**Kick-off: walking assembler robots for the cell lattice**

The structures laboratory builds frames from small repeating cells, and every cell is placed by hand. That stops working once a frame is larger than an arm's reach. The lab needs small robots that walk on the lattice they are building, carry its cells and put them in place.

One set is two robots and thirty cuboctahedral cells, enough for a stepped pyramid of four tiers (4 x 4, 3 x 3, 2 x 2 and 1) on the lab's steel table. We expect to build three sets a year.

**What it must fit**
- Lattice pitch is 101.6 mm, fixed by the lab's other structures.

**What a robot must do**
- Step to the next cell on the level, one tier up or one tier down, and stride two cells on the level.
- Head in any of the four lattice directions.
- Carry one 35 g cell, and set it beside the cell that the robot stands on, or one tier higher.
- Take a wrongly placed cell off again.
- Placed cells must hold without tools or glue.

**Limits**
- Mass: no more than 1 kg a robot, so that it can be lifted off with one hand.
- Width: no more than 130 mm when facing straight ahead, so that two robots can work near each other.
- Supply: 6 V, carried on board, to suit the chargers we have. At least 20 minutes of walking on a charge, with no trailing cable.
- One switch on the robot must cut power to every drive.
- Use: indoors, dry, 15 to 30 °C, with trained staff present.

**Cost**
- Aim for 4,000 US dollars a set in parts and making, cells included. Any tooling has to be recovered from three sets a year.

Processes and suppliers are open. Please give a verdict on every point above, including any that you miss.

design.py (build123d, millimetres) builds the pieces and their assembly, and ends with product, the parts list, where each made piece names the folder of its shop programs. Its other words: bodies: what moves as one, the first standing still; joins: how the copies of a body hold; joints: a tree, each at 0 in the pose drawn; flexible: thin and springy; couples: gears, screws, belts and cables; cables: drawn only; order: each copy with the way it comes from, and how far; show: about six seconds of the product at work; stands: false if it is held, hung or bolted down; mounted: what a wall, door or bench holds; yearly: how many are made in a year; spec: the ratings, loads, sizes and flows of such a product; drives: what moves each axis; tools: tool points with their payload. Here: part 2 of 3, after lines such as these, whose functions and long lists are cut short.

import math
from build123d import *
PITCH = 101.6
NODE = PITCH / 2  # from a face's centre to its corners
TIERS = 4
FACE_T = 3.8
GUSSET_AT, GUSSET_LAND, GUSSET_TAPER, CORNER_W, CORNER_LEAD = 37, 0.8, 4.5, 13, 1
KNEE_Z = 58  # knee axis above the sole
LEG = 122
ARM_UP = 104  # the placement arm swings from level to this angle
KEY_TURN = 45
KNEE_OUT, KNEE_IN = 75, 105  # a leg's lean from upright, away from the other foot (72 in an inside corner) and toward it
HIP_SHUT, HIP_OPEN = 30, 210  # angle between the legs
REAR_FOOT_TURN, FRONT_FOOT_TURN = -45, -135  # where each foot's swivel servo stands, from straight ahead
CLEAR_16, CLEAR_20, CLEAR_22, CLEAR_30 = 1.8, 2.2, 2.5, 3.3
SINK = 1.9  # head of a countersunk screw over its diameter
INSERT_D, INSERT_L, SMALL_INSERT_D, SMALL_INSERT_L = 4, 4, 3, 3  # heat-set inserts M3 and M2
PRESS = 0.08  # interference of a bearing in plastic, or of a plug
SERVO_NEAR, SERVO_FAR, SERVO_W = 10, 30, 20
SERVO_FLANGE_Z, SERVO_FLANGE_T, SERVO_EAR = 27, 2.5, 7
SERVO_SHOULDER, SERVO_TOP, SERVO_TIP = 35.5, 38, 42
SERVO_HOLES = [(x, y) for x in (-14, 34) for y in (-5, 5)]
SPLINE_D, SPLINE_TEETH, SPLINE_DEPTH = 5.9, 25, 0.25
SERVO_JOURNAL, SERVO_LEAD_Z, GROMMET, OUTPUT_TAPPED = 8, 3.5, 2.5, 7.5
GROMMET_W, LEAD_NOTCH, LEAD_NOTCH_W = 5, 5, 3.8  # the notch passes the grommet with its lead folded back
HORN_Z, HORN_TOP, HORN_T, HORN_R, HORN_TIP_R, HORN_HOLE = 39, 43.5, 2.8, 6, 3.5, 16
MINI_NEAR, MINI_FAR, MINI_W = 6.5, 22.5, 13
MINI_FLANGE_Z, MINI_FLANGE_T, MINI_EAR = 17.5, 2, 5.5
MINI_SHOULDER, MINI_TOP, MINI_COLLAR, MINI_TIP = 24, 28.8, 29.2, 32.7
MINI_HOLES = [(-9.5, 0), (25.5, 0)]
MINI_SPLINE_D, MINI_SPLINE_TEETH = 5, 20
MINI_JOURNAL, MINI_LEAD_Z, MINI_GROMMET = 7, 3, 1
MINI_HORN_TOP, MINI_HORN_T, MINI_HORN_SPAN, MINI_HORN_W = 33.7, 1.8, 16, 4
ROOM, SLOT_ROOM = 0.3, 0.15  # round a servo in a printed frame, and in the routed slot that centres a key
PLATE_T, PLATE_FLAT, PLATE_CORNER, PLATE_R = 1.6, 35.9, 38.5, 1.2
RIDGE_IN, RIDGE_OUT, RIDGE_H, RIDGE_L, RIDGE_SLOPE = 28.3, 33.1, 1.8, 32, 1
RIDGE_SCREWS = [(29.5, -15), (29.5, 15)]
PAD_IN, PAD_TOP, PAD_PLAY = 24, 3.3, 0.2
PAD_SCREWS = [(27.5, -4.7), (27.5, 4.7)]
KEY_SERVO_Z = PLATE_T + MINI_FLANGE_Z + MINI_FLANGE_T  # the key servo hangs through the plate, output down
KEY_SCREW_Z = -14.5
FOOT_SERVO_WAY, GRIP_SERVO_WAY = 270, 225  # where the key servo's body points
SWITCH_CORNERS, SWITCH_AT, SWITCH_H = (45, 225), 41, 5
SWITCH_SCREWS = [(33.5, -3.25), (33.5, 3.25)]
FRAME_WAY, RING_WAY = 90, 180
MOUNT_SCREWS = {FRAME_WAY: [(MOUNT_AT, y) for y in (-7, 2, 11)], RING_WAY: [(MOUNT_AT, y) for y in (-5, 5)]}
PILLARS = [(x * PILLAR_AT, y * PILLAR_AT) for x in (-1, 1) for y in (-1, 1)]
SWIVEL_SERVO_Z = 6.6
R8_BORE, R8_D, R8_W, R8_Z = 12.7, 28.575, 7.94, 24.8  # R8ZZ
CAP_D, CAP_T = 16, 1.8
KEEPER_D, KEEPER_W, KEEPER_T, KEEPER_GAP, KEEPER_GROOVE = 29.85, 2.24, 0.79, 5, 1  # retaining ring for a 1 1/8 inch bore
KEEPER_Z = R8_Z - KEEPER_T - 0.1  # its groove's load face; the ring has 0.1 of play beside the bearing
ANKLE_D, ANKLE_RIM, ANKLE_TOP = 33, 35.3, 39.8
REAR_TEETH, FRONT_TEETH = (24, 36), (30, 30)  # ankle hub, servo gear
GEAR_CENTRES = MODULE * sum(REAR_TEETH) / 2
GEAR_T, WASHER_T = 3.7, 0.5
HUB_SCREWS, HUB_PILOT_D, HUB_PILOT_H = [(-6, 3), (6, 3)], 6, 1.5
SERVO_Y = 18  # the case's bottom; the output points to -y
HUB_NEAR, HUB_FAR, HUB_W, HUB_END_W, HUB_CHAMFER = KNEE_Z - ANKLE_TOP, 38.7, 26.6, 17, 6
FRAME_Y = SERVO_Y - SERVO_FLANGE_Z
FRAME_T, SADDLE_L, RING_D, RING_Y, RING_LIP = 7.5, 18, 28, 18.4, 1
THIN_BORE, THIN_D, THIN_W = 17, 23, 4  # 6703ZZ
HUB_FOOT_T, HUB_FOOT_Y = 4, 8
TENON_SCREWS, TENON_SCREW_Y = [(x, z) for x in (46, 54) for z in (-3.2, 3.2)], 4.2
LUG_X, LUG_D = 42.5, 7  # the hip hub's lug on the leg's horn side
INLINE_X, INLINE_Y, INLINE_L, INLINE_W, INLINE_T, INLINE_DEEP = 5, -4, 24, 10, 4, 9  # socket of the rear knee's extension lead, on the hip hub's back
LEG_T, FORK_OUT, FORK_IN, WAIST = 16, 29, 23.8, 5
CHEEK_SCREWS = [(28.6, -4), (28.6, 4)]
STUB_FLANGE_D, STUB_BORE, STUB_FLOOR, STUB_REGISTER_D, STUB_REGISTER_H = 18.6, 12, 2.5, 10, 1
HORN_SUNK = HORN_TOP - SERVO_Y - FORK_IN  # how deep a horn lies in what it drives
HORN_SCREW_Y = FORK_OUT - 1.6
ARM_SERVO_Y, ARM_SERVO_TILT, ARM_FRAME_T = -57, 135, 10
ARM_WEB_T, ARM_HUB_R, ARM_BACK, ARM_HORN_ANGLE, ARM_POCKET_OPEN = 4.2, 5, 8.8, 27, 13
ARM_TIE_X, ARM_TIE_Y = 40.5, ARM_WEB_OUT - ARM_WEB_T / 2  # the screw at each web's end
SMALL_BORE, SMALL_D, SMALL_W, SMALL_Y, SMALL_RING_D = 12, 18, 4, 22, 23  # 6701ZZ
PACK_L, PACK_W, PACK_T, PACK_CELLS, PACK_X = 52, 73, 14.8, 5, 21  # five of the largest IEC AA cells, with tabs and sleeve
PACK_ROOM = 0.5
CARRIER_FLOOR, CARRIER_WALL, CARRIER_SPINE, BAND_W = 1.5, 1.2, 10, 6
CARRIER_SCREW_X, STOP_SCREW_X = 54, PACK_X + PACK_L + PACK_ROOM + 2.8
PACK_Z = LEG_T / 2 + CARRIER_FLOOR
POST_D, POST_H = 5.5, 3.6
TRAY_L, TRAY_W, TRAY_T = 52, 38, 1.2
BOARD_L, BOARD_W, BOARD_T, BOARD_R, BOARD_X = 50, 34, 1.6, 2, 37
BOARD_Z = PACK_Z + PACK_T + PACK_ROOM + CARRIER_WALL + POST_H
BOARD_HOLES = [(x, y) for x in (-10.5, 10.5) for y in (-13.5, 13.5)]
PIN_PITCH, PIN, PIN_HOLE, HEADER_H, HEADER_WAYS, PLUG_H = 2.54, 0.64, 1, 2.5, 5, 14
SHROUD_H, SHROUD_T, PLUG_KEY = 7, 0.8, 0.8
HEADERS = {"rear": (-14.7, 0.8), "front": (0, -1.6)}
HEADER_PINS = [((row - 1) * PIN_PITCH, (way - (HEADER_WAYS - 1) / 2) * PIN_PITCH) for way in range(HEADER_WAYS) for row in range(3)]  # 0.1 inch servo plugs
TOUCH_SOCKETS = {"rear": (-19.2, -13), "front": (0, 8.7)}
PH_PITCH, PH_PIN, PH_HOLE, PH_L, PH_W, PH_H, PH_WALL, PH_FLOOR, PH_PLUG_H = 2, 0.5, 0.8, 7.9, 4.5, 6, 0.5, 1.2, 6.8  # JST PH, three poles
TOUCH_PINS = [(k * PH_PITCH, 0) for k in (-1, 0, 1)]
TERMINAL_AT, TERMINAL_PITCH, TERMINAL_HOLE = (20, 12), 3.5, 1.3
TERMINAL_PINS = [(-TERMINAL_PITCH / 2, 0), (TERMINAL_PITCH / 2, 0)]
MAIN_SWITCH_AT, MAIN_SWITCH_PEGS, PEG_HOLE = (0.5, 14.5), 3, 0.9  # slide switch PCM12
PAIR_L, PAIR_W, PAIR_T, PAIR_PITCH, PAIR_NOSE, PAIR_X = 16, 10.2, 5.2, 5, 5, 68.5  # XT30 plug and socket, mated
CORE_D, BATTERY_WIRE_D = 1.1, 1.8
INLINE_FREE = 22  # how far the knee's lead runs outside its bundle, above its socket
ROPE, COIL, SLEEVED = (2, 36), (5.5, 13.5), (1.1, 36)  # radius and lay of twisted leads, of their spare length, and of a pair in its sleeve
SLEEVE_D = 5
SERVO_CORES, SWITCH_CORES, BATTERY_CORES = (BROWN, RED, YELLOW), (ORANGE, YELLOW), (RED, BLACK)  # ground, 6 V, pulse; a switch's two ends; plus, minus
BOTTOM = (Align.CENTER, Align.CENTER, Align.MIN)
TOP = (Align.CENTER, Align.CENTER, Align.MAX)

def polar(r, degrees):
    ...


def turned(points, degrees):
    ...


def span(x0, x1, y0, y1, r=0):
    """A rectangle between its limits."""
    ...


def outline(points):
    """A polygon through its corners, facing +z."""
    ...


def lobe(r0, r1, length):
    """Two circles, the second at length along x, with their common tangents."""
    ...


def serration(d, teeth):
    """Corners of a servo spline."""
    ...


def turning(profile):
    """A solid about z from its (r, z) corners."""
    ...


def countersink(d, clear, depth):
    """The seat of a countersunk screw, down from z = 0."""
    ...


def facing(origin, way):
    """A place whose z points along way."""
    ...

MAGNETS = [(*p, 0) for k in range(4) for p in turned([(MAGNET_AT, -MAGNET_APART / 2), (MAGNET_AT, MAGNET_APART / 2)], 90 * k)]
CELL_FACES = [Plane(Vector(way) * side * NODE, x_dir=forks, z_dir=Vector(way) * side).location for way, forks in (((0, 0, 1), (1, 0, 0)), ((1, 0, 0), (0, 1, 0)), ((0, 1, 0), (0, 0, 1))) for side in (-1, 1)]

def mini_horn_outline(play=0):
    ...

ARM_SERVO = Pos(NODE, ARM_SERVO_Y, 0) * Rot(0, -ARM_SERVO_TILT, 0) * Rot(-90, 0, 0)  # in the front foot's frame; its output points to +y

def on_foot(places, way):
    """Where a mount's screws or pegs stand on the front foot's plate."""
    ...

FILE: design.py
# ================================================================ Battery carrier and board
def make_battery_carrier():
    # Two bands round the pack, a spine on the leg and four posts for the board
    bands = sorted({BOARD_X + x for x, _ in BOARD_HOLES})
    roof = BOARD_Z - POST_H
    with BuildPart() as carrier:
        for x in bands:
            with BuildSketch(Plane.YZ.offset(x)):
                add(span(-PACK_W / 2 - PACK_ROOM - CARRIER_WALL, PACK_W / 2 + PACK_ROOM + CARRIER_WALL, LEG_T / 2, roof, PACK_T / 2 + 1))
            extrude(amount=BAND_W / 2, both=True)
        with BuildSketch(Plane.XY.offset(LEG_T / 2)):
            add(span(PACK_X - CARRIER_WALL, STOP_SCREW_X + 4, -CARRIER_SPINE / 2, CARRIER_SPINE / 2, 1))
        extrude(amount=CARRIER_FLOOR)
        with BuildSketch(Plane.YZ.offset(PACK_X)):
            add(span(-CARRIER_SPINE / 2, CARRIER_SPINE / 2, LEG_T / 2, roof))
        extrude(amount=-CARRIER_WALL)
        with BuildSketch(Plane.XY.offset(roof)):
            for y in {y for _, y in BOARD_HOLES}:
                add(span(*bands, y - POST_D / 2, y + POST_D / 2))
        extrude(amount=-CARRIER_WALL)
        with BuildSketch(Plane.YZ.offset(PACK_X)):
            add(span(-PACK_W / 2 - PACK_ROOM, PACK_W / 2 + PACK_ROOM, PACK_Z, roof - CARRIER_WALL, PACK_T / 2))
        extrude(amount=PACK_L, mode=Mode.SUBTRACT)
        with Locations(*[(BOARD_X + x, y, BOARD_Z) for x, y in BOARD_HOLES]):
            Cylinder(POST_D / 2, POST_H, align=TOP)
            Hole(SMALL_INSERT_D / 2, POST_H + CARRIER_WALL)
        with Locations((CARRIER_SCREW_X, 0, PACK_Z)):
            add(countersink(2, CLEAR_20, CARRIER_FLOOR), mode=Mode.SUBTRACT)
        with Locations((STOP_SCREW_X, 0, PACK_Z)):
            Hole(CLEAR_30 / 2, CARRIER_FLOOR)
    return carrier.part


def make_board_tray():
    # It lies over the carrier's posts, and keeps the board's pins off the pack.
    with BuildPart() as tray:
        with BuildSketch():
            RectangleRounded(TRAY_L, TRAY_W, BOARD_R)
            with Locations(*BOARD_HOLES):
                Circle(POST_D / 2 + ROOM, mode=Mode.SUBTRACT)
        extrude(amount=TRAY_T)
    return tray.part


def make_control_board():
    with BuildPart() as board:
        with BuildSketch():
            RectangleRounded(BOARD_L, BOARD_W, BOARD_R)
            with Locations(*BOARD_HOLES):
                Circle(CLEAR_20 / 2, mode=Mode.SUBTRACT)
            with Locations(*HEADERS.values()), Locations(*HEADER_PINS):
                Circle(PIN_HOLE / 2, mode=Mode.SUBTRACT)
            with Locations(*TOUCH_SOCKETS.values()), Locations(*TOUCH_PINS):
                Circle(PH_HOLE / 2, mode=Mode.SUBTRACT)
            with Locations(TERMINAL_AT), Locations(*TERMINAL_PINS):
                Circle(TERMINAL_HOLE / 2, mode=Mode.SUBTRACT)
            with Locations(MAIN_SWITCH_AT), GridLocations(MAIN_SWITCH_PEGS, 0, 2, 1):
                Circle(PEG_HOLE / 2, mode=Mode.SUBTRACT)
        extrude(amount=BOARD_T)
    return board.part


# ================================================================ Bought parts
def servo_case(near, far, width, flange_z, flange_t, ear, shoulder, holes, hole_d, lead_z, grommet):
    """What both sizes of servo share: a case in three sections with its flanges, screws and grommet."""
    with BuildPart(mode=Mode.PRIVATE) as case:
        with BuildSketch():
            add(span(-near, far, -width / 2, width / 2, 1.2))
        extrude(amount=shoulder)
        chamfer(case.edges().group_by(Axis.Z)[-1], 0.8)
        for seam in (2 * lead_z, flange_z - 3):
            with BuildSketch(Plane.XY.offset(seam)):
                add(span(-near - 1, far + 1, -width, width))
                add(span(-near + 0.3, far - 0.3, 0.3 - width / 2, width / 2 - 0.3, 0.9), mode=Mode.SUBTRACT)
            extrude(amount=0.4, mode=Mode.SUBTRACT)
        with BuildSketch(Plane.XY.offset(flange_z)):
            add(span(-near - ear, far + ear, 0.8 - width / 2, width / 2 - 0.8, 1.5))
            with Locations(*holes):
                Circle(hole_d / 2, mode=Mode.SUBTRACT)
        extrude(amount=flange_t)
        with Locations(*[(x, y * (width / 2 - 2.4)) for x in (2.4 - near, far - 2.4) for y in (-1, 1)]):
            Cylinder(1.8, 1.2, align=BOTTOM, mode=Mode.SUBTRACT)
            with Locations(facing((0, 0, 1.2), (0, 0, -1))):
                add(make_screw(1.5, 1, "pan"))
        with Locations((-near, 0, lead_z)):
            Box(2 * grommet, GROMMET_W, 3)
    return case.part


def make_servo():
    with BuildPart() as servo:
        add(servo_case(SERVO_NEAR, SERVO_FAR, SERVO_W, SERVO_FLANGE_Z, SERVO_FLANGE_T, SERVO_EAR, SERVO_SHOULDER, SERVO_HOLES, CLEAR_22, SERVO_LEAD_Z, GROMMET))
        with BuildSketch(Plane.XY.offset(SERVO_SHOULDER)):
            add(lobe(SERVO_W / 2 - 1, 7, 12))
        extrude(amount=SERVO_TOP - SERVO_SHOULDER)
        chamfer(servo.edges().group_by(Axis.Z)[-1], 0.8)
        flange_top = SERVO_FLANGE_Z + SERVO_FLANGE_T
        with BuildSketch(Plane.XZ):
            for wall, way in ((-SERVO_NEAR, -1), (SERVO_FAR, 1)):
                add(outline([(wall, flange_top), (wall + way * (SERVO_EAR - 1), flange_top), (wall, flange_top + 2.5)]))
        extrude(amount=0.7, both=True)
        with Locations((0, 0, SERVO_TOP)):
            Hole(SERVO_JOURNAL / 2 + 0.03, 10)
    return servo.part


def make_mini_servo():
    with BuildPart() as servo:
        add(servo_case(MINI_NEAR, MINI_FAR, MINI_W, MINI_FLANGE_Z, MINI_FLANGE_T, MINI_EAR, MINI_SHOULDER, MINI_HOLES, CLEAR_22, MINI_LEAD_Z, MINI_GROMMET))
        with BuildSketch(Plane.XY.offset(MINI_SHOULDER)):
            Circle(MINI_W / 2 - 0.9)
            with Locations((MINI_NEAR, 0)):
                Circle(3.5)
        extrude(amount=MINI_TOP - MINI_SHOULDER)
        with Locations((0, 0, MINI_TOP)):
            Hole(MINI_JOURNAL / 2 + 0.03, 8)
    return servo.part


def servo_output(journal, foot, collar, tip, d, teeth, thread):
    with BuildPart(mode=Mode.PRIVATE) as output:
        with Locations((0, 0, foot)):
            Cylinder(journal / 2, collar - foot, align=BOTTOM)
        with BuildSketch(Plane.XY.offset(collar)):
            add(outline(serration(d, teeth)))
        extrude(amount=tip - collar)
        with Locations((0, 0, tip)):
            Hole(thread / 2, OUTPUT_TAPPED)
    return output.part


def make_servo_output():
    return servo_output(SERVO_JOURNAL, SERVO_TOP - 9.95, SERVO_TOP + 0.8, SERVO_TIP, SPLINE_D, SPLINE_TEETH, 3)


def make_mini_output():
    return servo_output(MINI_JOURNAL, MINI_TOP - 7.95, MINI_COLLAR, MINI_TIP, MINI_SPLINE_D, MINI_SPLINE_TEETH, 2)


def make_servo_horn():
    with BuildPart() as horn:
        with Locations((0, 0, HORN_Z)):
            Cylinder(HORN_R - 1, HORN_TOP - HORN_Z, align=BOTTOM)
        with BuildSketch(Plane.XY.offset(HORN_TOP)):
            add(lobe(HORN_R, HORN_TIP_R, HORN_HOLE))
        extrude(amount=-HORN_T)
        with BuildSketch(Plane.XY.offset(SERVO_TIP)):
            add(outline(serration(SPLINE_D, SPLINE_TEETH)))
        extrude(amount=HORN_Z - SERVO_TIP, mode=Mode.SUBTRACT)
        with Locations((0, 0, HORN_TOP)):
            Hole(CLEAR_30 / 2)
        with Locations((HORN_HOLE, 0, HORN_TOP)):
            Hole(1)
    return horn.part


def make_mini_horn():
    with BuildPart() as horn:
        with Locations((0, 0, MINI_COLLAR + 0.5)):
            Cylinder(MINI_JOURNAL / 2 + 0.5, MINI_HORN_TOP - MINI_COLLAR - 0.5, align=BOTTOM)
        with BuildSketch(Plane.XY.offset(MINI_HORN_TOP)):
            add(mini_horn_outline())
        extrude(amount=-MINI_HORN_T)
        with BuildSketch(Plane.XY.offset(MINI_TIP)):
            add(outline(serration(MINI_SPLINE_D, MINI_SPLINE_TEETH)))
        extrude(amount=MINI_COLLAR - MINI_TIP, mode=Mode.SUBTRACT)
        with Locations((0, 0, MINI_HORN_TOP)):
            Hole(CLEAR_20 / 2)
    return horn.part


def make_ring(inside, outside, width):
    """A bearing's ring or a washer, standing on z = 0."""
    with BuildPart() as ring:
        with BuildSketch():
            Circle(outside / 2)
            Circle(inside / 2, mode=Mode.SUBTRACT)
        extrude(amount=width)
    return ring.part


def make_retaining_ring():
    with BuildPart() as ring:
        with BuildSketch():
            Circle(KEEPER_D / 2)
            Circle(KEEPER_D / 2 - KEEPER_W, mode=Mode.SUBTRACT)
            add(span(0, KEEPER_D, -KEEPER_GAP / 2, KEEPER_GAP / 2), mode=Mode.SUBTRACT)
        extrude(amount=KEEPER_T)
    return ring.part


def make_inner_ring(inside, outside, width):
    return make_ring(inside, inside + 0.3 * (outside - inside), width)


def make_outer_ring(inside, outside, width):
    """The outer ring with its shields."""
    shield, land = (inside + 0.3 * (outside - inside)) / 2 + 0.03, (inside + 0.72 * (outside - inside)) / 2
    with BuildPart() as ring:
        add(turning([(shield, 0.3), (land, 0.3), (land, 0), (outside / 2, 0), (outside / 2, width), (land, width), (land, width - 0.3), (shield, width - 0.3)]))
    return ring.part


def make_screw(d, length, head):
    """A screw with its head on z = 0 and its shank down; a countersunk head lies below z = 0."""
    head_d, head_h, point = {"pan": (2 * d, 0.8 * d, 0.12 * d), "tapping": (1.9 * d, 0.83 * d, 0.7 * d), "button": (1.9 * d, 0.55 * d, 0.12 * d), "cap": (1.9 * d, d, 0.12 * d), "inch cap": (1.6 * d, d, 0.12 * d), "sunk": (SINK * d, 0, 0.4 * d)}[head]
    shank = [(d / 2, point - length), (d / 2 - point / 2, -length), (0, -length)]
    if head == "sunk":
        crown = [(0, 0), (head_d / 2, 0), (d / 2, (d - head_d) / 2)]
    else:
        rim = {"button": 0.15, "cap": 0.9, "inch cap": 0.9}.get(head, 0.5)
        crown = [(0, head_h), (head_d * (0.46 if "cap" in head else 0.27), head_h), (head_d / 2, rim * head_h), (head_d / 2, 0), (d / 2, 0)]
    with BuildPart() as screw:
        add(turning(crown + shank))
        with BuildSketch(Plane.XY.offset(head_h)):
            if head == "button" or "cap" in head:
                RegularPolygon(d * (0.33 if head == "button" else 0.375), 6, major_radius=False)
            else:
                Rectangle(0.85 * d, 0.22 * d)
                Rectangle(0.22 * d, 0.85 * d)
        extrude(amount=-0.4 * d, mode=Mode.SUBTRACT)
    return screw.part


def make_nut():
    with BuildPart() as nut:
        with BuildSketch():
            RegularPolygon(2, 6, major_radius=False)
            Circle(1, mode=Mode.SUBTRACT)
        extrude(amount=1.6)
    return nut.part


def make_insert(thread, outside, length):
    with BuildPart() as insert:
        Cylinder(outside / 2, length, align=TOP)
        Hole(thread / 2)
    return insert.part


def make_touch_switch():
    with BuildPart() as switch:
        with BuildSketch(Plane.XY.offset(PLATE_T)):
            add(span(SWITCH_SCREWS[0][0] - 2.5, SWITCH_AT + 2.5, -5.5, 5.5, 1))
            with Locations(*SWITCH_SCREWS):
                Circle(1, mode=Mode.SUBTRACT)
        extrude(amount=SWITCH_H)
        with Locations((SWITCH_AT, 0)):
            Cylinder(1.5, PLATE_T, align=BOTTOM)
    return switch.part


def make_battery():
    with BuildPart() as pack:
        with BuildSketch(Plane.YZ):
            with Locations((0, PACK_T / 2)):
                SlotOverall(PACK_W, PACK_T)
                with GridLocations((PACK_W - PACK_T) / (PACK_CELLS - 1), PACK_T + 9, PACK_CELLS - 1, 2):
                    Circle(5.5, mode=Mode.SUBTRACT)  # the sleeve sinks in between the cells
        extrude(amount=PACK_L)
    return pack.part


def plug_outline(play=0):
    """A servo plug's section; its two chamfers are the key."""
    with BuildSketch(mode=Mode.PRIVATE) as section:
        Rectangle(3 * PIN_PITCH + 2 * play, PIN_PITCH - 0.1 + 2 * play)
        chamfer(section.vertices().group_by(Axis.Y)[-1], PLUG_KEY)
    return section.sketch


def make_servo_header():
    # The shroud takes a plug only on its three pins, and its ribs only one way round.
    with BuildPart() as header:
        Box(3 * PIN_PITCH + 2 * SHROUD_T, HEADER_WAYS * PIN_PITCH + 2 * SHROUD_T, HEADER_H + SHROUD_H, align=BOTTOM)
        with BuildSketch(Plane.XY.offset(HEADER_H)):
            with GridLocations(0, PIN_PITCH, 1, HEADER_WAYS):
                add(plug_outline(0.08))
        extrude(amount=SHROUD_H, mode=Mode.SUBTRACT)
        with Locations(*[(x, y, -3) for x, y in HEADER_PINS]):
            Box(PIN, PIN, 3 + HEADER_H + 6, align=BOTTOM)
    return header.part


def make_servo_plug():
    with BuildPart() as plug:
        extrude(plug_outline(), amount=PLUG_H)
        with GridLocations(PIN_PITCH, 0, 3, 1):
            Box(PIN - PRESS, PIN - PRESS, 7, align=BOTTOM, mode=Mode.SUBTRACT)  # its contacts spring on the pins
    return plug.part


def make_inline_socket():
    with BuildPart() as socket:
        Box(INLINE_W, INLINE_T, INLINE_L, align=TOP)
        extrude(plug_outline(0.08), amount=-INLINE_DEEP, mode=Mode.SUBTRACT)
        with Locations((0, 0, -INLINE_DEEP)), GridLocations(PIN_PITCH, 0, 3, 1):
            Box(PIN, PIN, 6, align=BOTTOM)
    return socket.part


def touch_outline(play=0):
    """A touch plug's section; the rib on one side is the key."""
    with BuildSketch(mode=Mode.PRIVATE) as section:
        Rectangle(PH_L - 2 * PH_WALL - 0.2 + 2 * play, PH_W - 2 * PH_WALL - 0.2 + 2 * play)
        add(span(-PH_PITCH / 2 - play, PH_PITCH / 2 + play, 0, PH_W / 2 + play))
    return section.sketch


def make_touch_socket():
    with BuildPart() as socket:
        Box(PH_L, PH_W, PH_H, align=BOTTOM)
        with BuildSketch(Plane.XY.offset(PH_FLOOR)):
            add(touch_outline(0.1))
        extrude(amount=PH_H, mode=Mode.SUBTRACT)
        with Locations(*[(x, y, -3) for x, y in TOUCH_PINS]):
            Box(PH_PIN, PH_PIN, 3 + PH_H - 1, align=BOTTOM)
    return socket.part


def make_touch_plug():
    with BuildPart() as plug:
        extrude(touch_outline(), amount=PH_PLUG_H)
        with Locations((0, 0, PH_PLUG_H)):
            Box(PH_L, PH_W, 1, align=TOP)
        with Locations(*TOUCH_PINS):
            Box(PH_PIN - PRESS, PH_PIN - PRESS, PH_H - PH_FLOOR, align=BOTTOM, mode=Mode.SUBTRACT)  # its contacts spring on the pins
    return plug.part


def pair_outline(wall=0):
    """A battery plug's section, with one side chamfered as its key."""
    with BuildSketch(mode=Mode.PRIVATE) as section:
        Rectangle(PAIR_W - 2 * wall, PAIR_T - 2 * wall)
        chamfer(section.vertices().group_by(Axis.X)[0], 1.2)
    return section.sketch


def make_battery_plug():
    with BuildPart() as plug:
        extrude(pair_outline(), amount=PAIR_L / 2)
        extrude(pair_outline(0.6 + PRESS / 2), amount=PAIR_NOSE, mode=Mode.SUBTRACT)
    return plug.part


def make_battery_socket():
    with BuildPart() as socket:
        extrude(pair_outline(), amount=-PAIR_L / 2)
        extrude(pair_outline(0.6), amount=PAIR_NOSE - 0.2)
    return socket.part


def make_terminal_block():
    with BuildPart() as block:
        Box(2 * TERMINAL_PITCH, 7, 8.5, align=BOTTOM)
        chamfer(block.edges().group_by(Axis.Z)[-1].filter_by(Axis.X), 1.2)
        with Locations(*TERMINAL_PINS):
            Cylinder(0.5, 3.5, align=TOP)
            with Locations((0, 0, 8.5)):
                Hole(1.3, 1.5)
            with Locations((0, 3.5, 3)):
                Box(2.4, 6, 2.6, mode=Mode.SUBTRACT)
    return block.part


# ================================================================ Where each copy stands, and the order of assembly
PLACES, BODIES, JOINS, JOINTS, DRIVES, COUPLES, CABLES, TOOLS = {}, {"lattice": []}, [], [], [], [], [], []
FACING, ON_TABLE = {}, []
UP, DOWN, LEFT, RIGHT, AHEAD = (0, 0, 1), (0, 0, -1), (0, 1, 0), (0, -1, 0), (1, 0, 0)
FLIP = Rot(180, 0, 0)


def put(piece, body, place):
    """Adds a copy to a body, and gives its name."""
    PLACES.setdefault(piece, []).append(place)
    BODIES.setdefault(body, []).append(name := f"{piece}-{len(PLACES[piece])}")
    return name


def point(place, *at):
    return [round(v, 3) for v in (place * Pos(*at)).position]


def heading(place, way):
    return [round(v, 5) for v in (place * Pos(*way)).position - place.position]


def step(names, place=None, way=UP, travel=20):
    names = [names] if isinstance(names, str) else list(names)
    return {"put": names, "from": heading(place, way), "travel": travel} if place else {"put": names}


def screws(piece, body, place, spots, way, travel=14):
    """Puts screws whose heads face way, and gives their step."""
    return step([put(piece, body, place * facing(spot, way)) for spot in spots], place, way, travel)


def group(name, steps):
    return {"group": name, "steps": steps}


def hinge(name, on, moves, place, way, limits=None):
    JOINTS.append({"name": name, "type": "hinge", "on": on, "moves": moves, "at": point(place, 0, 0, 0), "axis": heading(place, way), **({"range": [round(v, 1) for v in limits]} if limits else {})})


def drive(joint, servo, stall, speed):
    """A hobby servo is sold by its stall torque; half of it is taken as rated. It has no brake, and sags without power."""
    DRIVES.append({"joint": joint, "by": servo, "rated": round(stall / 2, 2), "peak": round(stall, 2), "speed": speed, "brake": False})


SERVO_STALL, MINI_STALL, SWIVEL_STALL, SERVO_SPEED = 2.9, 0.34, 0.6, 400
SERVO_AMPS, MINI_AMPS, SWIVEL_AMPS = 4.5, 0.8, 1.2  # at stall


def bearing(kind, inner_body, outer_body, place):
    return [put(f"{kind} bearing inner ring", inner_body, place), put(f"{kind} bearing outer ring", outer_body, place)]


def build_gripper(name, body, place, foot, cell, white):
    """A plate with its ridges, tabs and key servo; gives the plate, the steps before the key, and those of the key."""
    key_body, way = f"{name} key", FOOT_SERVO_WAY if foot else GRIP_SERVO_WAY
    sides = [place * Rot(0, 0, 90 * k) for k in range(4)]
    plate = put("Foot plate" if foot else "Grip plate", body, place)
    steps = [step(plate), step([put("Locating ridge", body, side) for side in sides], place, DOWN, 8)]
    for side in sides if foot else sides[:2]:
        steps += [step(put("Guide tab", body, side), side, (1, 0, 1), 12), screws("Ridge screw", body, side, [(x, y, -RIDGE_H) for x, y in RIDGE_SCREWS], DOWN)]
    turn = place * Rot(0, 0, 0 if cell else KEY_TURN)
    case, output = place * Rot(0, 0, way) * Pos(0, 0, KEY_SERVO_Z) * FLIP, turn * Pos(0, 0, KEY_SERVO_Z) * FLIP
    servo = [put("Mini servo", body, case), put("Mini servo output", key_body, output)]
    steps.append(step(servo, place, UP, 20))
    steps.append(screws("Pan screw", body, place, [(x, y, 0) for x, y in turned(MINI_HOLES, way)], DOWN))
    steps.append(step([put("Nut", body, place * Rot(0, 0, way) * Pos(x, y, PLATE_T + MINI_FLANGE_T) * Rot(0, 0, 30)) for x, y in MINI_HOLES], place, UP, 20))
    arms = [turn * Rot(0, 0, 90 * k) for k in range(4)]
    pads = [step(put("White cross key" if white else "Cross key", key_body, turn)), step([put("Key pad", key_body, arm) for arm in arms], place, UP, 6)]
    pads.append(screws("Pad screw", key_body, turn, [(x, y, -PAD_TOP) for k in range(4) for x, y in turned(PAD_SCREWS, 90 * k)], UP))
    key = [step(put("Mini horn", key_body, output), place, DOWN, 12), group(key_body, pads)]
    if cell:
        key += [cell, step("@" + cell["group"], place, DOWN, 30), {"put": ["@" + key_body], "path": [heading(place, (0, 0, -40)), heading(place, (65, 65, 0))]}]
    else:
        key.append(step("@" + key_body, place, DOWN, 25))
    key.append(screws("Key screw", key_body, turn, [(0, 0, KEY_SCREW_Z)], DOWN))
    hinge(key_body, body, key_body, place, UP, (0, KEY_TURN) if cell else (-KEY_TURN, 0))
    drive(key_body, servo, MINI_STALL, SERVO_SPEED)
    return plate, steps, key


def build_foot(name, end, body, ankle_body, stance, turn, teeth, white):
    """A gripper with its touch switches, bracket, swivel bearing, ankle hub, swivel servo and gear.

    The servo's 200 degrees leave 20 to spare for setting the gear and for backlash. It turns the robot on a level face; on a wall it holds a straight climb, but no step sideways.
    """
    place, swivel, gear_body = stance * Rot(0, 0, turn), f"{name} swivel", f"{name} swivel gear"
    _, steps, key = build_gripper(name, body, place, True, build_cell(f"{name} cell", "lattice", stance * Pos(0, 0, -NODE)), white)
    for corner in (place * Rot(0, 0, a) for a in SWITCH_CORNERS):
        steps += [step(put("Touch switch", body, corner), place, UP, 10), screws("Pan screw", body, corner, [(x, y, 0) for x, y in SWITCH_SCREWS], DOWN)]
    steps.append(step(bracket := put("Ankle bracket", body, place), place, UP, 25))
    steps.append(screws("Tapping screw", body, place, [(x, y, 0) for x, y in PILLARS], DOWN))
    hub, cap = put(f"{end} ankle hub", ankle_body, stance), put("Bearing cap", body, place * Pos(0, 0, R8_Z + R8_W + CAP_T))
    rings, keeper = bearing("Swivel", body, ankle_body, place * Pos(0, 0, R8_Z)), put("Retaining ring", ankle_body, stance * Pos(0, 0, KEEPER_Z))
    inserts = [put("Insert", ankle_body, stance * Pos(x, y, ANKLE_TOP)) for x, y in HUB_SCREWS]
    filled = [step(hub), step(inserts, place, UP, 8), step(cap, place, DOWN, 15), step(rings, place, DOWN, 15), step(keeper, place, DOWN, 6)]
    steps += [group(f"{name} ankle hub", filled), step(f"@{name} ankle hub", place, UP, 15), screws("Cap screw", body, place, [(0, 0, R8_Z + R8_W + CAP_T)], UP, 18)]
    JOINS.extend([[rings[0], bracket, "press"], [rings[1], hub, "press"], [keeper, hub, "snap"], *([insert, hub, "press"] for insert in inserts)])
    shaft = place * Pos(GEAR_CENTRES, 0, SWIVEL_SERVO_Z)
    output = shaft * Rot(0, 0, 180 + 180 / teeth[1] + turn % (360 / teeth[0]) * teeth[0] / teeth[1])  # a gap meets the hub's tooth
    steps.append(step(servo := [put("Swivel servo", body, shaft * Rot(0, 0, FOOT_SERVO_WAY)), put("Swivel servo output", gear_body, output)], place, AHEAD, 25))
    steps.append(screws("Tapping screw", body, shaft, [(0, -x, MINI_FLANGE_Z + MINI_FLANGE_T) for x, _ in MINI_HOLES], UP, 20))
    steps.append(step(gear := put(f"{end} swivel gear", gear_body, output * Pos(0, 0, MINI_COLLAR)), place, UP, 8))
    steps.append(step(put("Gear washer", gear_body, output * Pos(0, 0, MINI_COLLAR + GEAR_T)), place, UP, 5))
    steps.append(screws("Pan screw", gear_body, output, [(0, 0, MINI_COLLAR + GEAR_T + WASHER_T)], UP))
    ratio = teeth[0] / teeth[1]
    hinge(gear_body, body, gear_body, shaft, UP)
    COUPLES.append({"follows": gear_body, "drive": swivel, "ratio": -ratio if end == "Rear" else ratio, "between": [gear, hub]})
    drive(swivel, servo, SWIVEL_STALL * ratio * 0.95, round(SERVO_SPEED / ratio))
    return steps, key


IN_HUB = Pos(0, SERVO_Y, 0) * Rot(90, 0, 0)  # a servo in a hub, and its horn in a fork
UPRIGHT = Pos(0, 0, KNEE_Z) * Rot(0, -90, 0)  # a knee hub on its foot


def build_pitch_joint(joint, hub, hub_body, hub_place, leg, fork_body, fork_place):
    """Bearing and servo go into the hub, the stub axle into the fork; horn and cheek close the joint. Gives these three lists of steps."""
    rings = bearing("Fork", fork_body, hub_body, hub_place * facing((0, RING_Y + RING_LIP, 0), LEFT))
    servo = [put("Servo", hub_body, hub_place * IN_HUB), put("Servo output", fork_body, fork_place * IN_HUB)]
    in_hub = [step(rings, hub_place, LEFT, 8), step(servo, hub_place, RIGHT, 45)]
    in_hub.append(screws("Servo screw", hub_body, hub_place, [(x, FRAME_Y - SERVO_FLANGE_T, z) for x, z in SERVO_HOLES], RIGHT, 20))
    stub = put("Stub axle", fork_body, fork_place * facing((0, FORK_IN, 0), RIGHT))
    insert = put("Insert", fork_body, fork_place * facing((0, FORK_IN + STUB_REGISTER_H, 0), RIGHT))
    in_fork = [step(insert, fork_place, RIGHT, 60), step(stub, fork_place, RIGHT, 60), screws("Stub screw", fork_body, fork_place, [(0, FORK_IN + STUB_REGISTER_H - STUB_FLOOR, 0)], RIGHT, 60)]
    closing = [step(put("Servo horn", fork_body, fork_place * IN_HUB), fork_place, RIGHT, 15), step(put("Horn cheek", fork_body, fork_place), fork_place, RIGHT, 10)]
    closing.append(screws("Cheek screw", fork_body, fork_place, [(x, -FORK_OUT, z) for x, z in CHEEK_SCREWS], RIGHT))
    closing.append(screws("Centre screw", fork_body, fork_place, [(0, -HORN_SCREW_Y, 0)], RIGHT))
    closing.append(screws("Horn screw", fork_body, fork_place, [(HORN_HOLE, -HORN_SCREW_Y, 0)], RIGHT))
    JOINS.extend([[rings[1], hub, "press"], [insert, leg, "press"]])
    drive(joint, servo, SERVO_STALL, SERVO_SPEED)
    return in_hub, in_fork, closing


def build_knee_hub(body, stance):
    hub = put("Knee hub", body, stance * UPRIGHT)
    return hub, [step(hub, stance, UP, 10), screws("Hub screw", body, stance, [(x, y, ANKLE_TOP + HUB_FOOT_T) for x, y in HUB_SCREWS], UP, 10)]


def build_placement_arm(name, stance, arm, white, holds):
    """Servo frame, bearing arm, the two arms and the third gripper, on the front foot."""
    foot, body = f"{name} front foot", f"{name} arm"
    case, output = stance * ARM_SERVO, arm * Pos(0, ARM_SERVO_Y, 0) * Rot(0, -ARM_HORN_ANGLE, 0) * Rot(-90, 0, 0)
    servo = [put("Servo", foot, case), put("Servo output", body, output)]
    framed = [step(put("Servo frame", foot, stance)), step(servo, case, UP, 45)]
    framed.append(screws("Frame screw", foot, case, [(x, y, SERVO_FLANGE_Z - ARM_FRAME_T) for x, y in SERVO_HOLES], DOWN, 30))
    framed.append(step([put("Nut", foot, case * Pos(x, y, SERVO_FLANGE_Z + SERVO_FLANGE_T) * Rot(0, 0, 30)) for x, y in SERVO_HOLES], case, UP, 15))
    framed += [step(put("Servo horn", body, output), output, UP, 10), step(put("Horn arm", body, arm), output, UP, 30)]
    framed.append(screws("Centre screw", body, output, [(0, 0, HORN_TOP - HORN_SUNK + ARM_WEB_T)], UP))
    framed.append(screws("Horn screw", body, output, [(HORN_HOLE, 0, HORN_TOP - HORN_SUNK + ARM_WEB_T)], UP))
    ring, stub = put("White bearing arm" if white else "Bearing arm", foot, stance), put("Stub arm", body, arm)
    rings = bearing("Arm", body, foot, stance * facing((NODE, SMALL_Y, 0), LEFT))
    JOINS.extend([[rings[1], ring, "press"], [rings[0], stub, "press"]])
    steps = [group(f"{name} servo mount", framed), step(f"@{name} servo mount", stance, UP, 70)]
    steps.append(screws("Mount screw", foot, stance, [(x, y, 0) for x, y, _ in on_foot(MOUNT_SCREWS, FRAME_WAY)], DOWN))
    steps += [group(f"{name} bearing mount", [step(ring), step(rings, stance, RIGHT, 15), step(stub, stance, RIGHT, 30)]), step(f"@{name} bearing mount", stance, UP, 70)]
    steps.append(screws("Mount screw", foot, stance, [(x, y, 0) for x, y, _ in on_foot(MOUNT_SCREWS, RING_WAY)], DOWN))
    grip = arm * Pos(NODE, 0, 0) * Rot(0, 0, -45)
    plate, gripper, key = build_gripper(f"{name} grip", body, grip, False, holds and build_cell("cell in hand", body, arm * Pos(NODE, 0, -NODE)), white)
    steps += [group(f"{name} gripper", gripper), step(f"@{name} gripper", grip, DOWN, 40)]
    steps.append(screws("Ridge screw", body, grip, [(x, y, -RIDGE_H) for a in (180, 270) for x, y in turned(RIDGE_SCREWS, a)], DOWN))
    steps.append(screws("Tapping screw", body, arm, [(ARM_TIE_X, side * ARM_TIE_Y, 0) for side in (-1, 1)], DOWN))
    drive(body, servo, SERVO_STALL, SERVO_SPEED)
    TOOLS.append({"on": plate, "at": point(grip, 0, 0, -NODE), "payload_kg": 0.035})
    return steps + key


PLUGGED = {"rear": ["swivel", "key", "knee", "hip"], "front": ["arm", "grip", "swivel", "key", "knee"]}  # from the right
INLINE = Pos(INLINE_X, INLINE_Y, -(HUB_W + INLINE_T) / 2) * Rot(0, -90, 0) * Rot(0, 0, 90)  # the extension lead's socket on the hip hub; its mouth is up


def plug_at(header, lead):
    """Where a servo plug stands, on the board."""
    x, y = HEADERS[header]
    return x, y + HEADER_PINS[3 * PLUGGED[header].index(lead)][1], BOARD_T + HEADER_H

def build_electrics(name, leg):
    body, place = f"{name} front leg", leg * Pos(BOARD_X, 0, BOARD_Z)
    carrier, inserts = put("Battery carrier", body, leg), [put("Small insert", body, place * Pos(x, y)) for x, y in BOARD_HOLES]
    JOINS.extend([insert, carrier, "press"] for insert in inserts)
    steps = [step(carrier, leg, UP, 10), step(inserts, leg, UP, 6), screws("Ridge screw", body, leg, [(CARRIER_SCREW_X, 0, PACK_Z)], UP, 30)]
    steps.append(step(put("Battery", body, leg * Pos(PACK_X, 0, PACK_Z)), leg, AHEAD, 60))
    steps.append(screws("Stop screw", body, leg, [(STOP_SCREW_X, 0, PACK_Z)], UP, 30))
    steps.append(step(tray := put("Board tray", body, place * Pos(0, 0, -POST_H)), leg, UP, 6))
    JOINS.append([tray, carrier, "glue"])
    board = put("Control board", body, place)
    sockets = [put("Touch socket", body, place * Pos(*at, BOARD_T)) for at in TOUCH_SOCKETS.values()]
    soldered = [put("Servo header", body, place * Pos(*at, BOARD_T)) for at in HEADERS.values()] + [put("Terminal block", body, place * Pos(*TERMINAL_AT, BOARD_T)), *sockets]
    JOINS.extend([part, board, "solder"] for part in soldered)
    steps += [group(f"{name} board", [step(board), step(soldered, leg, UP, 10)]), step(f"@{name} board", leg, UP, 15)]
    steps.append(screws("Board screw", body, place, [(x, y, BOARD_T) for x, y in BOARD_HOLES], UP, 20))
    pair = [put(half, body, leg * Pos(PAIR_X, 0, PACK_Z + PACK_T + PAIR_T / 2) * Rot(-90, 0, 0)) for half in ("Battery plug", "Battery socket")]
    steps += [step(pair[0], leg, UP, 15), step(pair[1], leg, RIGHT, 10)]
    JOINS.append([*pair, "press"])
    for (header, leads), pins in zip(PLUGGED.items(), soldered):
        for lead in leads:
            steps.append(step(plug := put("Servo plug", body, place * Pos(*plug_at(header, lead))), leg, UP, 16))
            JOINS.append([plug, pins, "press"])
    for at, socket in zip(TOUCH_SOCKETS.values(), sockets):
        steps.append(step(plug := put("Touch plug", body, place * Pos(*at, BOARD_T + PH_FLOOR)), leg, UP, 8))
        JOINS.append([plug, socket, "press"])
    return steps


def leg_angles(ahead, above):
    """How far the rear and the front leg rise above level, for a front foot so far ahead of and above the rear one."""
    line, spread = math.degrees(math.atan2(above, ahead)), math.degrees(math.acos(math.hypot(ahead, above) / 2 / LEG))
    return line + spread, line - spread


REAR_RISE, FRONT_RISE = leg_angles(PITCH, PITCH)


# The electrics of each robot:
#   6 V rail: five high-drain NiMH cells, 2 Ah, through a plug (taken apart to charge), the terminal block, a 20 A fuse and the main switch's transistor.
#             A second transistor blocks a reversed battery. A step takes about 4 A, and all nine servos at their rated torque take 11 A.
#             Their stall currents add up to 23 A, but the pack's own 0.13 ohm holds that to 14 A at 4 V, which plug, fuse, copper and regulator bear.
#             Each way of a header has a resettable fuse of its own, so a jammed servo or a pinched lead drops out alone, and the controller runs on.
#             The main switch is the stop: it takes the supply from all nine servos. There are no brakes, fans or separate encoders.
#   3.3 V rail: regulator on the board, ahead of the main switch, 30 mA, for the controller with its 2.4 GHz radio; it sleeps while the 6 V is off.
#   Each servo has its amplifier and potentiometer inside, and one three-core lead (ground, 6 V, pulse) to a way of a shrouded header:
#     rear header: rear swivel, rear key, rear knee by an extension lead (the bundle over the hip), the hip (a lead of its own), and a spare way with no supply;
#     front header: placement arm, grip key, front swivel, front key (the bundle on the right) and front knee (on the left).
#   Each foot's two touch switches pull two inputs to ground. They share a smaller plug, which fits no servo's way, in a socket that has no 6 V.
# Ways of the bundles from the rear foot's centre: link, x, y, z, twist. They hang free and uncoil as the joints turn; here the nearest link carries each point
BUNDLES = {
    "left": {
        "rear": [("front leg", -4, 0, 233, COIL), ("front leg", -17, 0, 230, COIL), ("rear leg", -32, 0, 215, COIL), ("rear leg", -42, 0, 193, ROPE), ("rear leg", -44, 0, 171, ROPE), ("rear leg", -42, 0, 148, ROPE), ("rear leg", -47, 0, 120, ROPE), ("rear leg", -57, 0, 84, ROPE), ("rear ankle", -53, 0, 56, ROPE)],
        "front": [("front leg", 34, -5, 228, COIL), ("front leg", 54, -10, 224, COIL), ("front leg", 74, -20, 208, ROPE), ("front ankle", 94, -31, 186, ROPE), ("front ankle", 108, -38, 172, ROPE)],
    },
    "right": {
        "rear": [("front leg", -2, 2, 235, COIL), ("front leg", -15, 8, 235, COIL), ("rear leg", -30, 14, 219, COIL), ("rear leg", -41, 17, 194, COIL), ("rear leg", -38, 12, 168, ROPE), ("rear leg", -32, 0, 140, ROPE), ("rear leg", -25, 2, 114, ROPE), ("rear leg", -21, 20, 98, ROPE), ("rear leg", -12, 35, 84, ROPE), ("rear ankle", -2, 37, 58, ROPE)],
        "front": [("front leg", 36, -12, 227, ROPE), ("front leg", 47, -35, 218, COIL), ("front leg", 60, -46, 192, COIL), ("front ankle", 82, -44, 176, ROPE), ("front ankle", 106, -40, 172, ROPE)],
    },
}
LEFT_PAIR = [("front leg", 38, 11, 228, ROPE), ("front leg", 60, 24, 215, SLEEVED), ("front leg", 73, 30, 200, SLEEVED), ("front leg", 84, 35, 184, SLEEVED), ("front ankle", 97, 38, 160, ROPE)]
# The rear knee's lead folds back beside its socket before it joins the bundle. The fold pays out as the bundle lays itself over the knee hub
KNEE_FOLDS = {
    "left": [(-34, -6, 139), (-43, -7, 143), (-43, -15, 170), (-43, -7, 174)],
    "right": [(-34, -5, 138), (-43, -5, 143), (-39, -5, 168), (-37, 5, 168)],
}
FOLD_DROP = 5  # from the fold's crest to where the lead lies in the bundle
# From a bundle's end to each servo or switch of the rear foot.
REAR_TAILS = {
    "left": {
        "knee": [(-38, 5, 43), (-20, 12, 42.1), (-7, 14.5, 42.1)],
        "swivel": [(-38, -14, 41), (-16, -40, 30), (14, -47, 16), (36, -29, 9.5), (39.5, -15, 8.8)],
        "key": [(-36, -14, 42), (-10, -35, 43), (16, -34, 46), (36, -14, 46), (38, 8, 36), (29, 20, 23), (16, 16, 18)],
        "toe": [(-36, 18, 42), (-10, 39, 34), (27, 36, 28), (43, 10, 21)],
        "heel": [(-38, 10, 44), (-22, 24, 34), (-26, 16, 18), (-37, 4, 15)],
    },
    "right": {
        "knee": [(0, 34, 46), (0, 27, 42.1), (0, 21, 42.1)],
        "swivel": [(14, 40, 34), (34, 32, 17), (44, 14, 11), (40, -2.5, 9.5)],
        "key": [(8, 38, 38), (20, 31, 23), (16, 16, 18)],
        "toe": [(16, 36, 40), (36, 12, 26)],
        "heel": [(-6, 39, 36), (-28, 26, 27), (-39, 6, 20)],
    },
}


def twisted(base, way, count):
    """So many strands laid round a bundle's way; each is a lead's rows, a quarter turn apart."""
    knots = [(base * Pos(*row[1:4])).position for row in way]
    middle, side = Edge.make_spline(knots), Vector(heading(base, LEFT))
    marks = [middle.param_at_point(knot) * middle.length for knot in knots[1:-1]]
    marks, run, rows = [0, *marks, middle.length], 0, []
    while run < marks[-1]:
        k = max(i for i, mark in enumerate(marks[:-1]) if mark <= run)
        share = (run - marks[k]) / (marks[k + 1] - marks[k])
        radius, lay = (a + (b - a) * share for a, b in zip(way[k][4], way[k + 1][4]))
        along = middle.tangent_at(run / marks[-1])
        side = (side - along * side.dot(along)).normalized()
        rows.append((way[k + round(share)][0], middle.position_at(run / marks[-1]), along, side, radius, lay))
        run += lay / 4
    strands = [[] for _ in range(count)]
    for quarter, (link, centre, along, side, radius, lay) in enumerate(rows):
        for k, strand in enumerate(strands):
            c, s = polar(1, 90 * quarter + 360 * k / count)
            out = side * c + along.cross(side) * s
            strand.append((link, centre + out * radius, along + along.cross(out) * (2 * math.pi * radius / lay), None))
    return strands


def lay_lead(name, colours, *runs, d=CORE_D, keyed=False):
    """A lead's cores along rows of (link, place, direction, pitch). They lie side by side where a row gives their pitch, and bunched elsewhere.

    A lead that ends in a keyed plug takes half a twist where that brings each core to its own pole.
    """
    rows, count = [row for run in runs for row in run], len(colours)
    cores, side, frames = [[] for _ in colours], rows[0][3], []
    for k, (_, spot, way, _) in enumerate(rows):
        way = (way or (rows[k + 1][1] - spot).normalized() + (spot - rows[k - 1][1]).normalized()).normalized()
        side = (side - way * side.dot(way)).normalized()
        frames.append((way, side))
    twist = 180 if keyed and side.dot(rows[-1][3]) < 0 else 0
    for k, ((link, spot, _, pitch), (way, side)) in enumerate(zip(rows, frames)):
        c, s = polar(1, twist * k / (len(rows) - 1))
        side = side * c + way.cross(side) * s
        for n, core in enumerate(cores):
            if pitch:
                offset = pitch * math.copysign(1, pitch.dot(side)) * (n - (count - 1) / 2)
            else:
                c, s = polar(d / 2 / math.sin(math.pi / count), 90 - 360 / count * (n - (count - 1) / 2))
                offset = side * c + way.cross(side) * s
            core.append(["lattice" if link == "rear foot" else f"{name} {link}", [round(v, 2) for v in spot + offset], [round(v, 3) for v in way]])
    CABLES.extend({"d": d, "finish": colour, "through": core} for colour, core in zip(colours, cores))


def lay_leads(name, base, thigh, arm):
    board, front = thigh * Pos(BOARD_X, 0, BOARD_Z), base * Pos(PITCH, 0, PITCH)

    def at(link, place, spot, way=None, pitch=None):
        return [(link, (place * Pos(*spot)).position, way and Vector(heading(place, way)), pitch and Vector(heading(place, pitch)))]

    def via(link, place, spots):
        return [row for spot in spots for row in at(link, place, spot)]

    def plug(header, lead):
        x, y, z = plug_at(header, lead)
        return at("front leg", board, (x, y, z + PLUG_H), UP, (PIN_PITCH, 0, 0))

    def touch(header, row):
        x, y = TOUCH_SOCKETS[header]
        return [knot for z in (PH_FLOOR + PH_PLUG_H, HEADER_H + PLUG_H) for knot in at("front leg", board, (x + row * PH_PITCH / 2, y, BOARD_T + z), UP, (PH_PITCH, 0, 0))]

    def servo(link, case):
        return at(link, case, (-SERVO_NEAR - GROMMET, 0, SERVO_LEAD_Z), AHEAD, (0, CORE_D, 0))

    def mini(link, case):
        return at(link, case, (-MINI_NEAR - MINI_GROMMET, 0, MINI_LEAD_Z), AHEAD, (0, CORE_D, 0))

    def foot_ends(link, place):
        switches = [at(link, place * Rot(0, 0, a), (SWITCH_AT - 1, 0, PLATE_T + SWITCH_H), DOWN, (0, PIN_PITCH, 0)) for a in SWITCH_CORNERS]
        return mini(link, place * Pos(GEAR_CENTRES, 0, SWIVEL_SERVO_Z) * Rot(0, 0, FOOT_SERVO_WAY)), mini(link, place * Rot(0, 0, FOOT_SERVO_WAY) * Pos(0, 0, KEY_SERVO_Z) * FLIP), *switches

    def tail(key):
        spots = REAR_TAILS[name][key]
        return via("rear ankle", base, spots[:1]) + via("rear ankle" if key == "knee" else "rear foot", base, spots[1:])

    strands = twisted(base, BUNDLES[name]["rear"], 5)
    swivel, key, toe, heel = foot_ends("rear foot", base * Rot(0, 0, REAR_FOOT_TURN))
    hip = base * Pos(0, 0, KNEE_Z) * Rot(0, -REAR_RISE, 0) * Pos(LEG, 0, 0) * Rot(0, 180, 0)
    mouth, outlet = (at("rear leg", hip * INLINE, (0, 0, z), DOWN, (PIN_PITCH, 0, 0)) for z in (PLUG_H - INLINE_DEEP, -INLINE_L))
    lay_lead(name, SERVO_CORES, plug("rear", "knee"), [row for row in strands[0] if row[1].Z > mouth[0][1].Z + INLINE_FREE], mouth, keyed=True)
    fold = via("rear leg", base, KNEE_FOLDS[name])
    lay_lead(name, SERVO_CORES, outlet, fold, [row for row in strands[0] if row[1].Z < fold[-1][1].Z - FOLD_DROP], tail("knee"), servo("rear ankle", base * UPRIGHT * IN_HUB))
    lay_lead(name, SERVO_CORES, plug("rear", "swivel"), strands[1], tail("swivel"), swivel)
    lay_lead(name, SERVO_CORES, plug("rear", "key"), strands[3], tail("key"), key)
    lay_lead(name, SWITCH_CORES, touch("rear", -1), strands[2], tail("toe"), toe)
    lay_lead(name, SWITCH_CORES, touch("rear", 1), strands[4], tail("heel"), heel)
    lay_lead(name, SERVO_CORES, plug("rear", "hip"), via("front leg", base, [(0, 12, 237)]), via("rear leg", base, [(-17, 22, 236), (-25, 21, 214)]), servo("rear leg", hip * IN_HUB))

    strands, pair = twisted(base, BUNDLES[name]["front"], 5), twisted(base, LEFT_PAIR, 2)
    swivel, key, right_switch, left_switch = foot_ends("front foot", front * Rot(0, 0, FRONT_FOOT_TURN))
    grip = mini("arm", arm * Pos(NODE, 0, 0) * Rot(0, 0, GRIP_SERVO_WAY - 45) * Pos(0, 0, KEY_SERVO_Z) * FLIP)
    lay_lead(name, SERVO_CORES, plug("front", "arm"), strands[0], via("front foot", front, [(38, -53, 44), (58, -64, 16), (68, -67, -4), (68, -60, -14)]), servo("front foot", front * ARM_SERVO))
    lay_lead(name, SERVO_CORES, plug("front", "grip"), strands[1], via("front foot", front, [(33, -46, 48), (51, -42, 31), (61, -34, 18), (55, -30, 18), (43, -35, 30)]), via("arm", arm, [(42, -27, 12), (62, -20, 20), (69, -7, 18)]), grip)
    lay_lead(name, SERVO_CORES, plug("front", "swivel"), strands[2], via("front foot", front, [(18, -47, 46), (9, -49, 25), (-3, -40, 11)]), swivel)
    lay_lead(name, SERVO_CORES, plug("front", "key"), strands[3], via("front foot", front, [(17, -49, 48), (13, -37, 35), (16, -19, 31), (17, -13, 24), (12, -11, 18.3)]), key)
    lay_lead(name, SWITCH_CORES, touch("front", -1), strands[4], via("front foot", front, [(14, -46, 44), (3, -43, 22)]), right_switch)
    lay_lead(name, SWITCH_CORES, touch("front", 1), pair[0], via("front foot", front, [(-16, 42, 47), (-39, 38, 35), (-28, 42, 19), (-7, 42, 18)]), left_switch)
    lay_lead(name, SERVO_CORES, plug("front", "knee"), pair[1], via("front ankle", front, [(0, 35, 46), (0, 27, 42.1), (0, 21, 42.1)]), servo("front ankle", front * UPRIGHT * IN_HUB))
    sleeve = [[f"{name} {link}", point(base, *spot), heading(base, (Vector(*after[1:4]) - Vector(*before[1:4])).normalized())] for before, (link, *spot, _), after in zip(LEFT_PAIR, LEFT_PAIR[1:], LEFT_PAIR[2:])]
    CABLES.append({"d": SLEEVE_D, "finish": "black rubber", "through": sleeve})

    (x, y), top = TERMINAL_AT, PACK_Z + PACK_T
    terminal = at("front leg", board, (x, y + 3.5, BOARD_T + 3), LEFT, (TERMINAL_PITCH, 0, 0))
    plug_end, socket_end = (at("front leg", thigh, (PAIR_X, side * PAIR_L / 2, top + PAIR_T / 2), RIGHT, (-PAIR_PITCH, 0, 0)) for side in (1, -1))  # XT30: minus lies at the chamfered side
    loop = via("front leg", thigh, [(BOARD_X + x - 1, 24, top + 8), (BOARD_X + x + 5, 31, top + 6), (PAIR_X + 0.5, 23, top + 4)])
    lay_lead(name, BATTERY_CORES, terminal, loop, plug_end, d=BATTERY_WIRE_D, keyed=True)
    lay_lead(name, BATTERY_CORES, socket_end, via("front leg", thigh, [(PAIR_X, -22, top + 7)]), at("front leg", thigh, (PAIR_X, (PACK_T - PACK_W) / 2, top), DOWN, (3, 0, 0)), d=BATTERY_WIRE_D)


def sideways_on(names, fork_place, side, along):
    """A fork leaves its bearing sideways, and then along its leg."""
    return {"put": [names], "path": [[(THIN_W + 0.2) * v for v in heading(fork_place, side)], [70 * v for v in heading(fork_place, along)]]}


def build_robot(name, base, arm_angle, white, holds):
    """One robot with its rear foot on the face at base; gives its steps."""
    rear_ankle, rear_leg, front_leg, front_ankle, front_foot = (f"{name} {link}" for link in ("rear ankle", "rear leg", "front leg", "front ankle", "front foot"))
    front = base * Pos(PITCH, 0, PITCH)
    shank = base * Pos(0, 0, KNEE_Z) * Rot(0, -REAR_RISE, 0)
    hip = shank * Pos(LEG, 0, 0) * Rot(0, 180, 0)
    thigh = shank * Pos(LEG, 0, 0) * Rot(0, REAR_RISE - FRONT_RISE, 0)
    thigh_end = thigh * Pos(LEG, 0, 0) * Rot(0, 180, 0)
    arm = front * Pos(NODE, 0, 0) * Rot(0, -arm_angle, 0)
    between = 180 - REAR_RISE + FRONT_RISE
    hinge(f"{name} rear swivel", "lattice", rear_ankle, base, UP, (-90, 180) if name == "left" else (-180, 90))
    hinge(f"{name} rear knee", rear_ankle, rear_leg, shank, LEFT, (REAR_RISE - 90 - KNEE_OUT, REAR_RISE - 90 + KNEE_IN))
    hinge(f"{name} hip", rear_leg, front_leg, thigh, LEFT, (between - HIP_OPEN, between - HIP_SHUT))
    hinge(f"{name} front knee", front_leg, front_ankle, thigh_end, LEFT, (-90 - FRONT_RISE - KNEE_OUT, -90 - FRONT_RISE + KNEE_IN))
    hinge(f"{name} front swivel", front_ankle, front_foot, front, UP, (-90, 90))
    hinge(f"{name} arm", front_foot, f"{name} arm", arm, RIGHT, (-arm_angle, ARM_UP - arm_angle))

    steps, rear_key = build_foot(f"{name} rear", "Rear", "lattice", rear_ankle, base, REAR_FOOT_TURN, REAR_TEETH, white)
    leg, other_leg = put("Rear leg", rear_leg, shank), put("Front leg", front_leg, thigh)
    hub, hub_steps = build_knee_hub(rear_ankle, base)
    in_hub, in_fork, closing = build_pitch_joint(f"{name} rear knee", hub, rear_ankle, base * UPRIGHT, leg, rear_leg, shank)
    steps += rear_key + hub_steps + in_hub

    hub = put("White hip hub" if white else "Hip hub", rear_leg, hip)
    in_hip, in_thigh, hip_closing = build_pitch_joint(f"{name} hip", hub, rear_leg, hip, other_leg, front_leg, thigh)
    leg_steps = [step(leg), *in_fork, step(hub, shank, AHEAD, 30), screws("Tapping screw", rear_leg, hip, [(x, TENON_SCREW_Y, z) for x, z in TENON_SCREWS], LEFT)]
    socket, plug = put("Inline socket", rear_leg, hip * INLINE), put("Servo plug", rear_leg, hip * INLINE * Pos(0, 0, -INLINE_DEEP))
    JOINS.extend([[socket, hub, "glue"], [plug, socket, "press"]])
    leg_steps += [screws("Servo screw", rear_leg, hip, [(LUG_X, FRAME_Y, 0)], RIGHT), *in_hip, step(socket, hip, DOWN, 6), step(plug, hip * INLINE, UP, 12)]
    steps += [group(rear_leg, leg_steps), sideways_on("@" + rear_leg, shank, LEFT, AHEAD), *closing]

    foot_steps, front_key = build_foot(f"{name} front", "Front", front_foot, front_ankle, front, FRONT_FOOT_TURN, FRONT_TEETH, white)
    arm_steps = build_placement_arm(name, front, arm, white, holds)
    hub, hub_steps = build_knee_hub(front_ankle, front)
    in_hub, in_fork, closing = build_pitch_joint(f"{name} front knee", hub, front_ankle, front * UPRIGHT, other_leg, front_leg, thigh_end)
    steps += [group(front_leg, [step(other_leg), *in_thigh, *in_fork]), sideways_on("@" + front_leg, thigh, LEFT, AHEAD), *hip_closing]
    steps += build_electrics(name, thigh)
    steps += [group(front_foot, foot_steps + arm_steps + front_key + hub_steps + in_hub), sideways_on("@" + front_foot, thigh, RIGHT, AHEAD), *closing]
    lay_leads(name, base, thigh, arm)
    return steps


def build_cell(name, body, place):
    """Six faces with their magnets, pinned at the twelve corners. Each corner has a north and a south pole out, so that any two faces attract."""
    steps, pins, place = [], [], Pos(*point(place, 0, 0, 0))
    for k, side in enumerate(place * face for face in CELL_FACES):
        face, magnets = put("Cell face", body, side), [put("Cube magnet", body, side * Pos(*at)) for at in MAGNETS]
        if point(side, 0, 0, 0)[2] < 1:
            ON_TABLE.append(face)
        for magnet, at in zip(magnets, MAGNETS):
            JOINS.append([magnet, face, "press"])
            if (other := FACING.setdefault((body, *point(side, *at)), magnet)) != magnet:
                JOINS.append([magnet, other, "magnet"])
        steps += [group(f"{name} face {k + 1}", [step(face), step(magnets, side, UP, 4)]), step(f"@{name} face {k + 1}", side if k else None, UP, 6)]
        pins += [screws("Cell screw", body, side * Rot(0, 0, a), [(NODE - FACE_T / 2, CORNER_W / 2, -FACE_T / 2)], LEFT) for a in (0, 180)]
    return group(name, steps + pins)


def cell_at(i, j, tier):
    """A cell's centre; the tiers are flush at the highest i and j."""
    return Pos((i - (TIERS - 1) / 2) * PITCH, (j - (TIERS - 1) / 2) * PITCH, (tier + 0.5) * PITCH)


LAST = TIERS - 1
LEFT_CELL, RIGHT_CELL = (0, LAST, 0), (LAST, 1, 1)  # under the rear feet
GRIPPED = [LEFT_CELL, (1, LAST, 1), RIGHT_CELL, (LAST, 2, 2), (LAST, LAST, LAST)]
ORDER = []
for index in ((i, j, tier) for tier in range(TIERS) for i in range(tier, TIERS) for j in range(tier, TIERS)):
    if index not in GRIPPED:
        cell = build_cell("cell {}{}{}".format(*index), "lattice", cell_at(*index))
        ORDER += [cell, step("@" + cell["group"], Pos() if ORDER else None, (1, 1, 1), 60)]
left = build_robot("left", cell_at(*LEFT_CELL) * Pos(0, 0, NODE), ARM_UP, white=False, holds=False)
right = build_robot("right", cell_at(*RIGHT_CELL) * Pos(0, 0, NODE) * Rot(0, 0, 90), 90, white=True, holds=True)
ORDER += [group("left robot", left), step("@left robot", Pos(), (-1, 0, 1), 300), group("right robot", right), step("@right robot", Pos(), (0, -1, 1), 300)]


def reach(name, ahead, above):
    """The three pitch joints' values that hold the front sole level, so far ahead of and above the rear one."""
    rear, front = leg_angles(ahead, above)
    knee, foot = REAR_RISE - rear, front - FRONT_RISE
    return {f"{name} rear knee": round(knee, 2), f"{name} hip": round(-knee - foot, 2), f"{name} front knee": round(foot, 2)}


UNSEATED = {**reach("left", PITCH, PITCH + 2), **reach("right", PITCH, PITCH + 3)}
LIFTED = {**reach("left", PITCH - 2, PITCH + 5.7), **reach("right", PITCH, PITCH + 10)}
CLEAR = {**reach("left", PITCH - 16, PITCH + 21), **reach("right", PITCH, PITCH + 24)}
DRAWN_BACK = {**reach("left", PITCH - 38, PITCH + 36), **reach("right", PITCH - 4, PITCH + 35)}
OUTWARD = [
    ({"right arm": 10}, 0.3),
    ({"left front key": KEY_TURN, "right front key": KEY_TURN}, 0.3),
    (UNSEATED, 0.15),
    (LIFTED, 0.15),
    (CLEAR, 0.2),
    (DRAWN_BACK, 0.2),
    ({"left rear swivel": -90, "right rear swivel": -90}, 0.8),
    ({**reach("left", PITCH, 60), "left front swivel": 20, "right front swivel": 45, "right arm": -45}, 0.5),
    ({**reach("left", PITCH, 25), "left front swivel": 0, "right front swivel": -45}, 0.4),
    ({**reach("left", PITCH, 12), "right front swivel": -22}, 0.15),
    ({**reach("left", PITCH, 0), "right front swivel": 0}, 0.15),
    ({"left front key": 0, "left arm": -ARM_UP, "right arm": -90}, 0.6),
    ({"left grip key": -KEY_TURN, "left rear key": KEY_TURN}, 0.3),
]
SHOW = [{"move": move, "seconds": seconds} for move, seconds in OUTWARD]
for k in reversed(range(len(OUTWARD))):
    before = {joint: value for move, _ in OUTWARD[:k] for joint, value in move.items()}
    SHOW.append({"move": {joint: before.get(joint, 0) for joint in OUTWARD[k][0]}, "seconds": OUTWARD[k][1]})
SHOW += [{"move": {"right grip key": angle, "right rear key": angle}, "seconds": 0.3} for angle in (KEY_TURN, 0)]
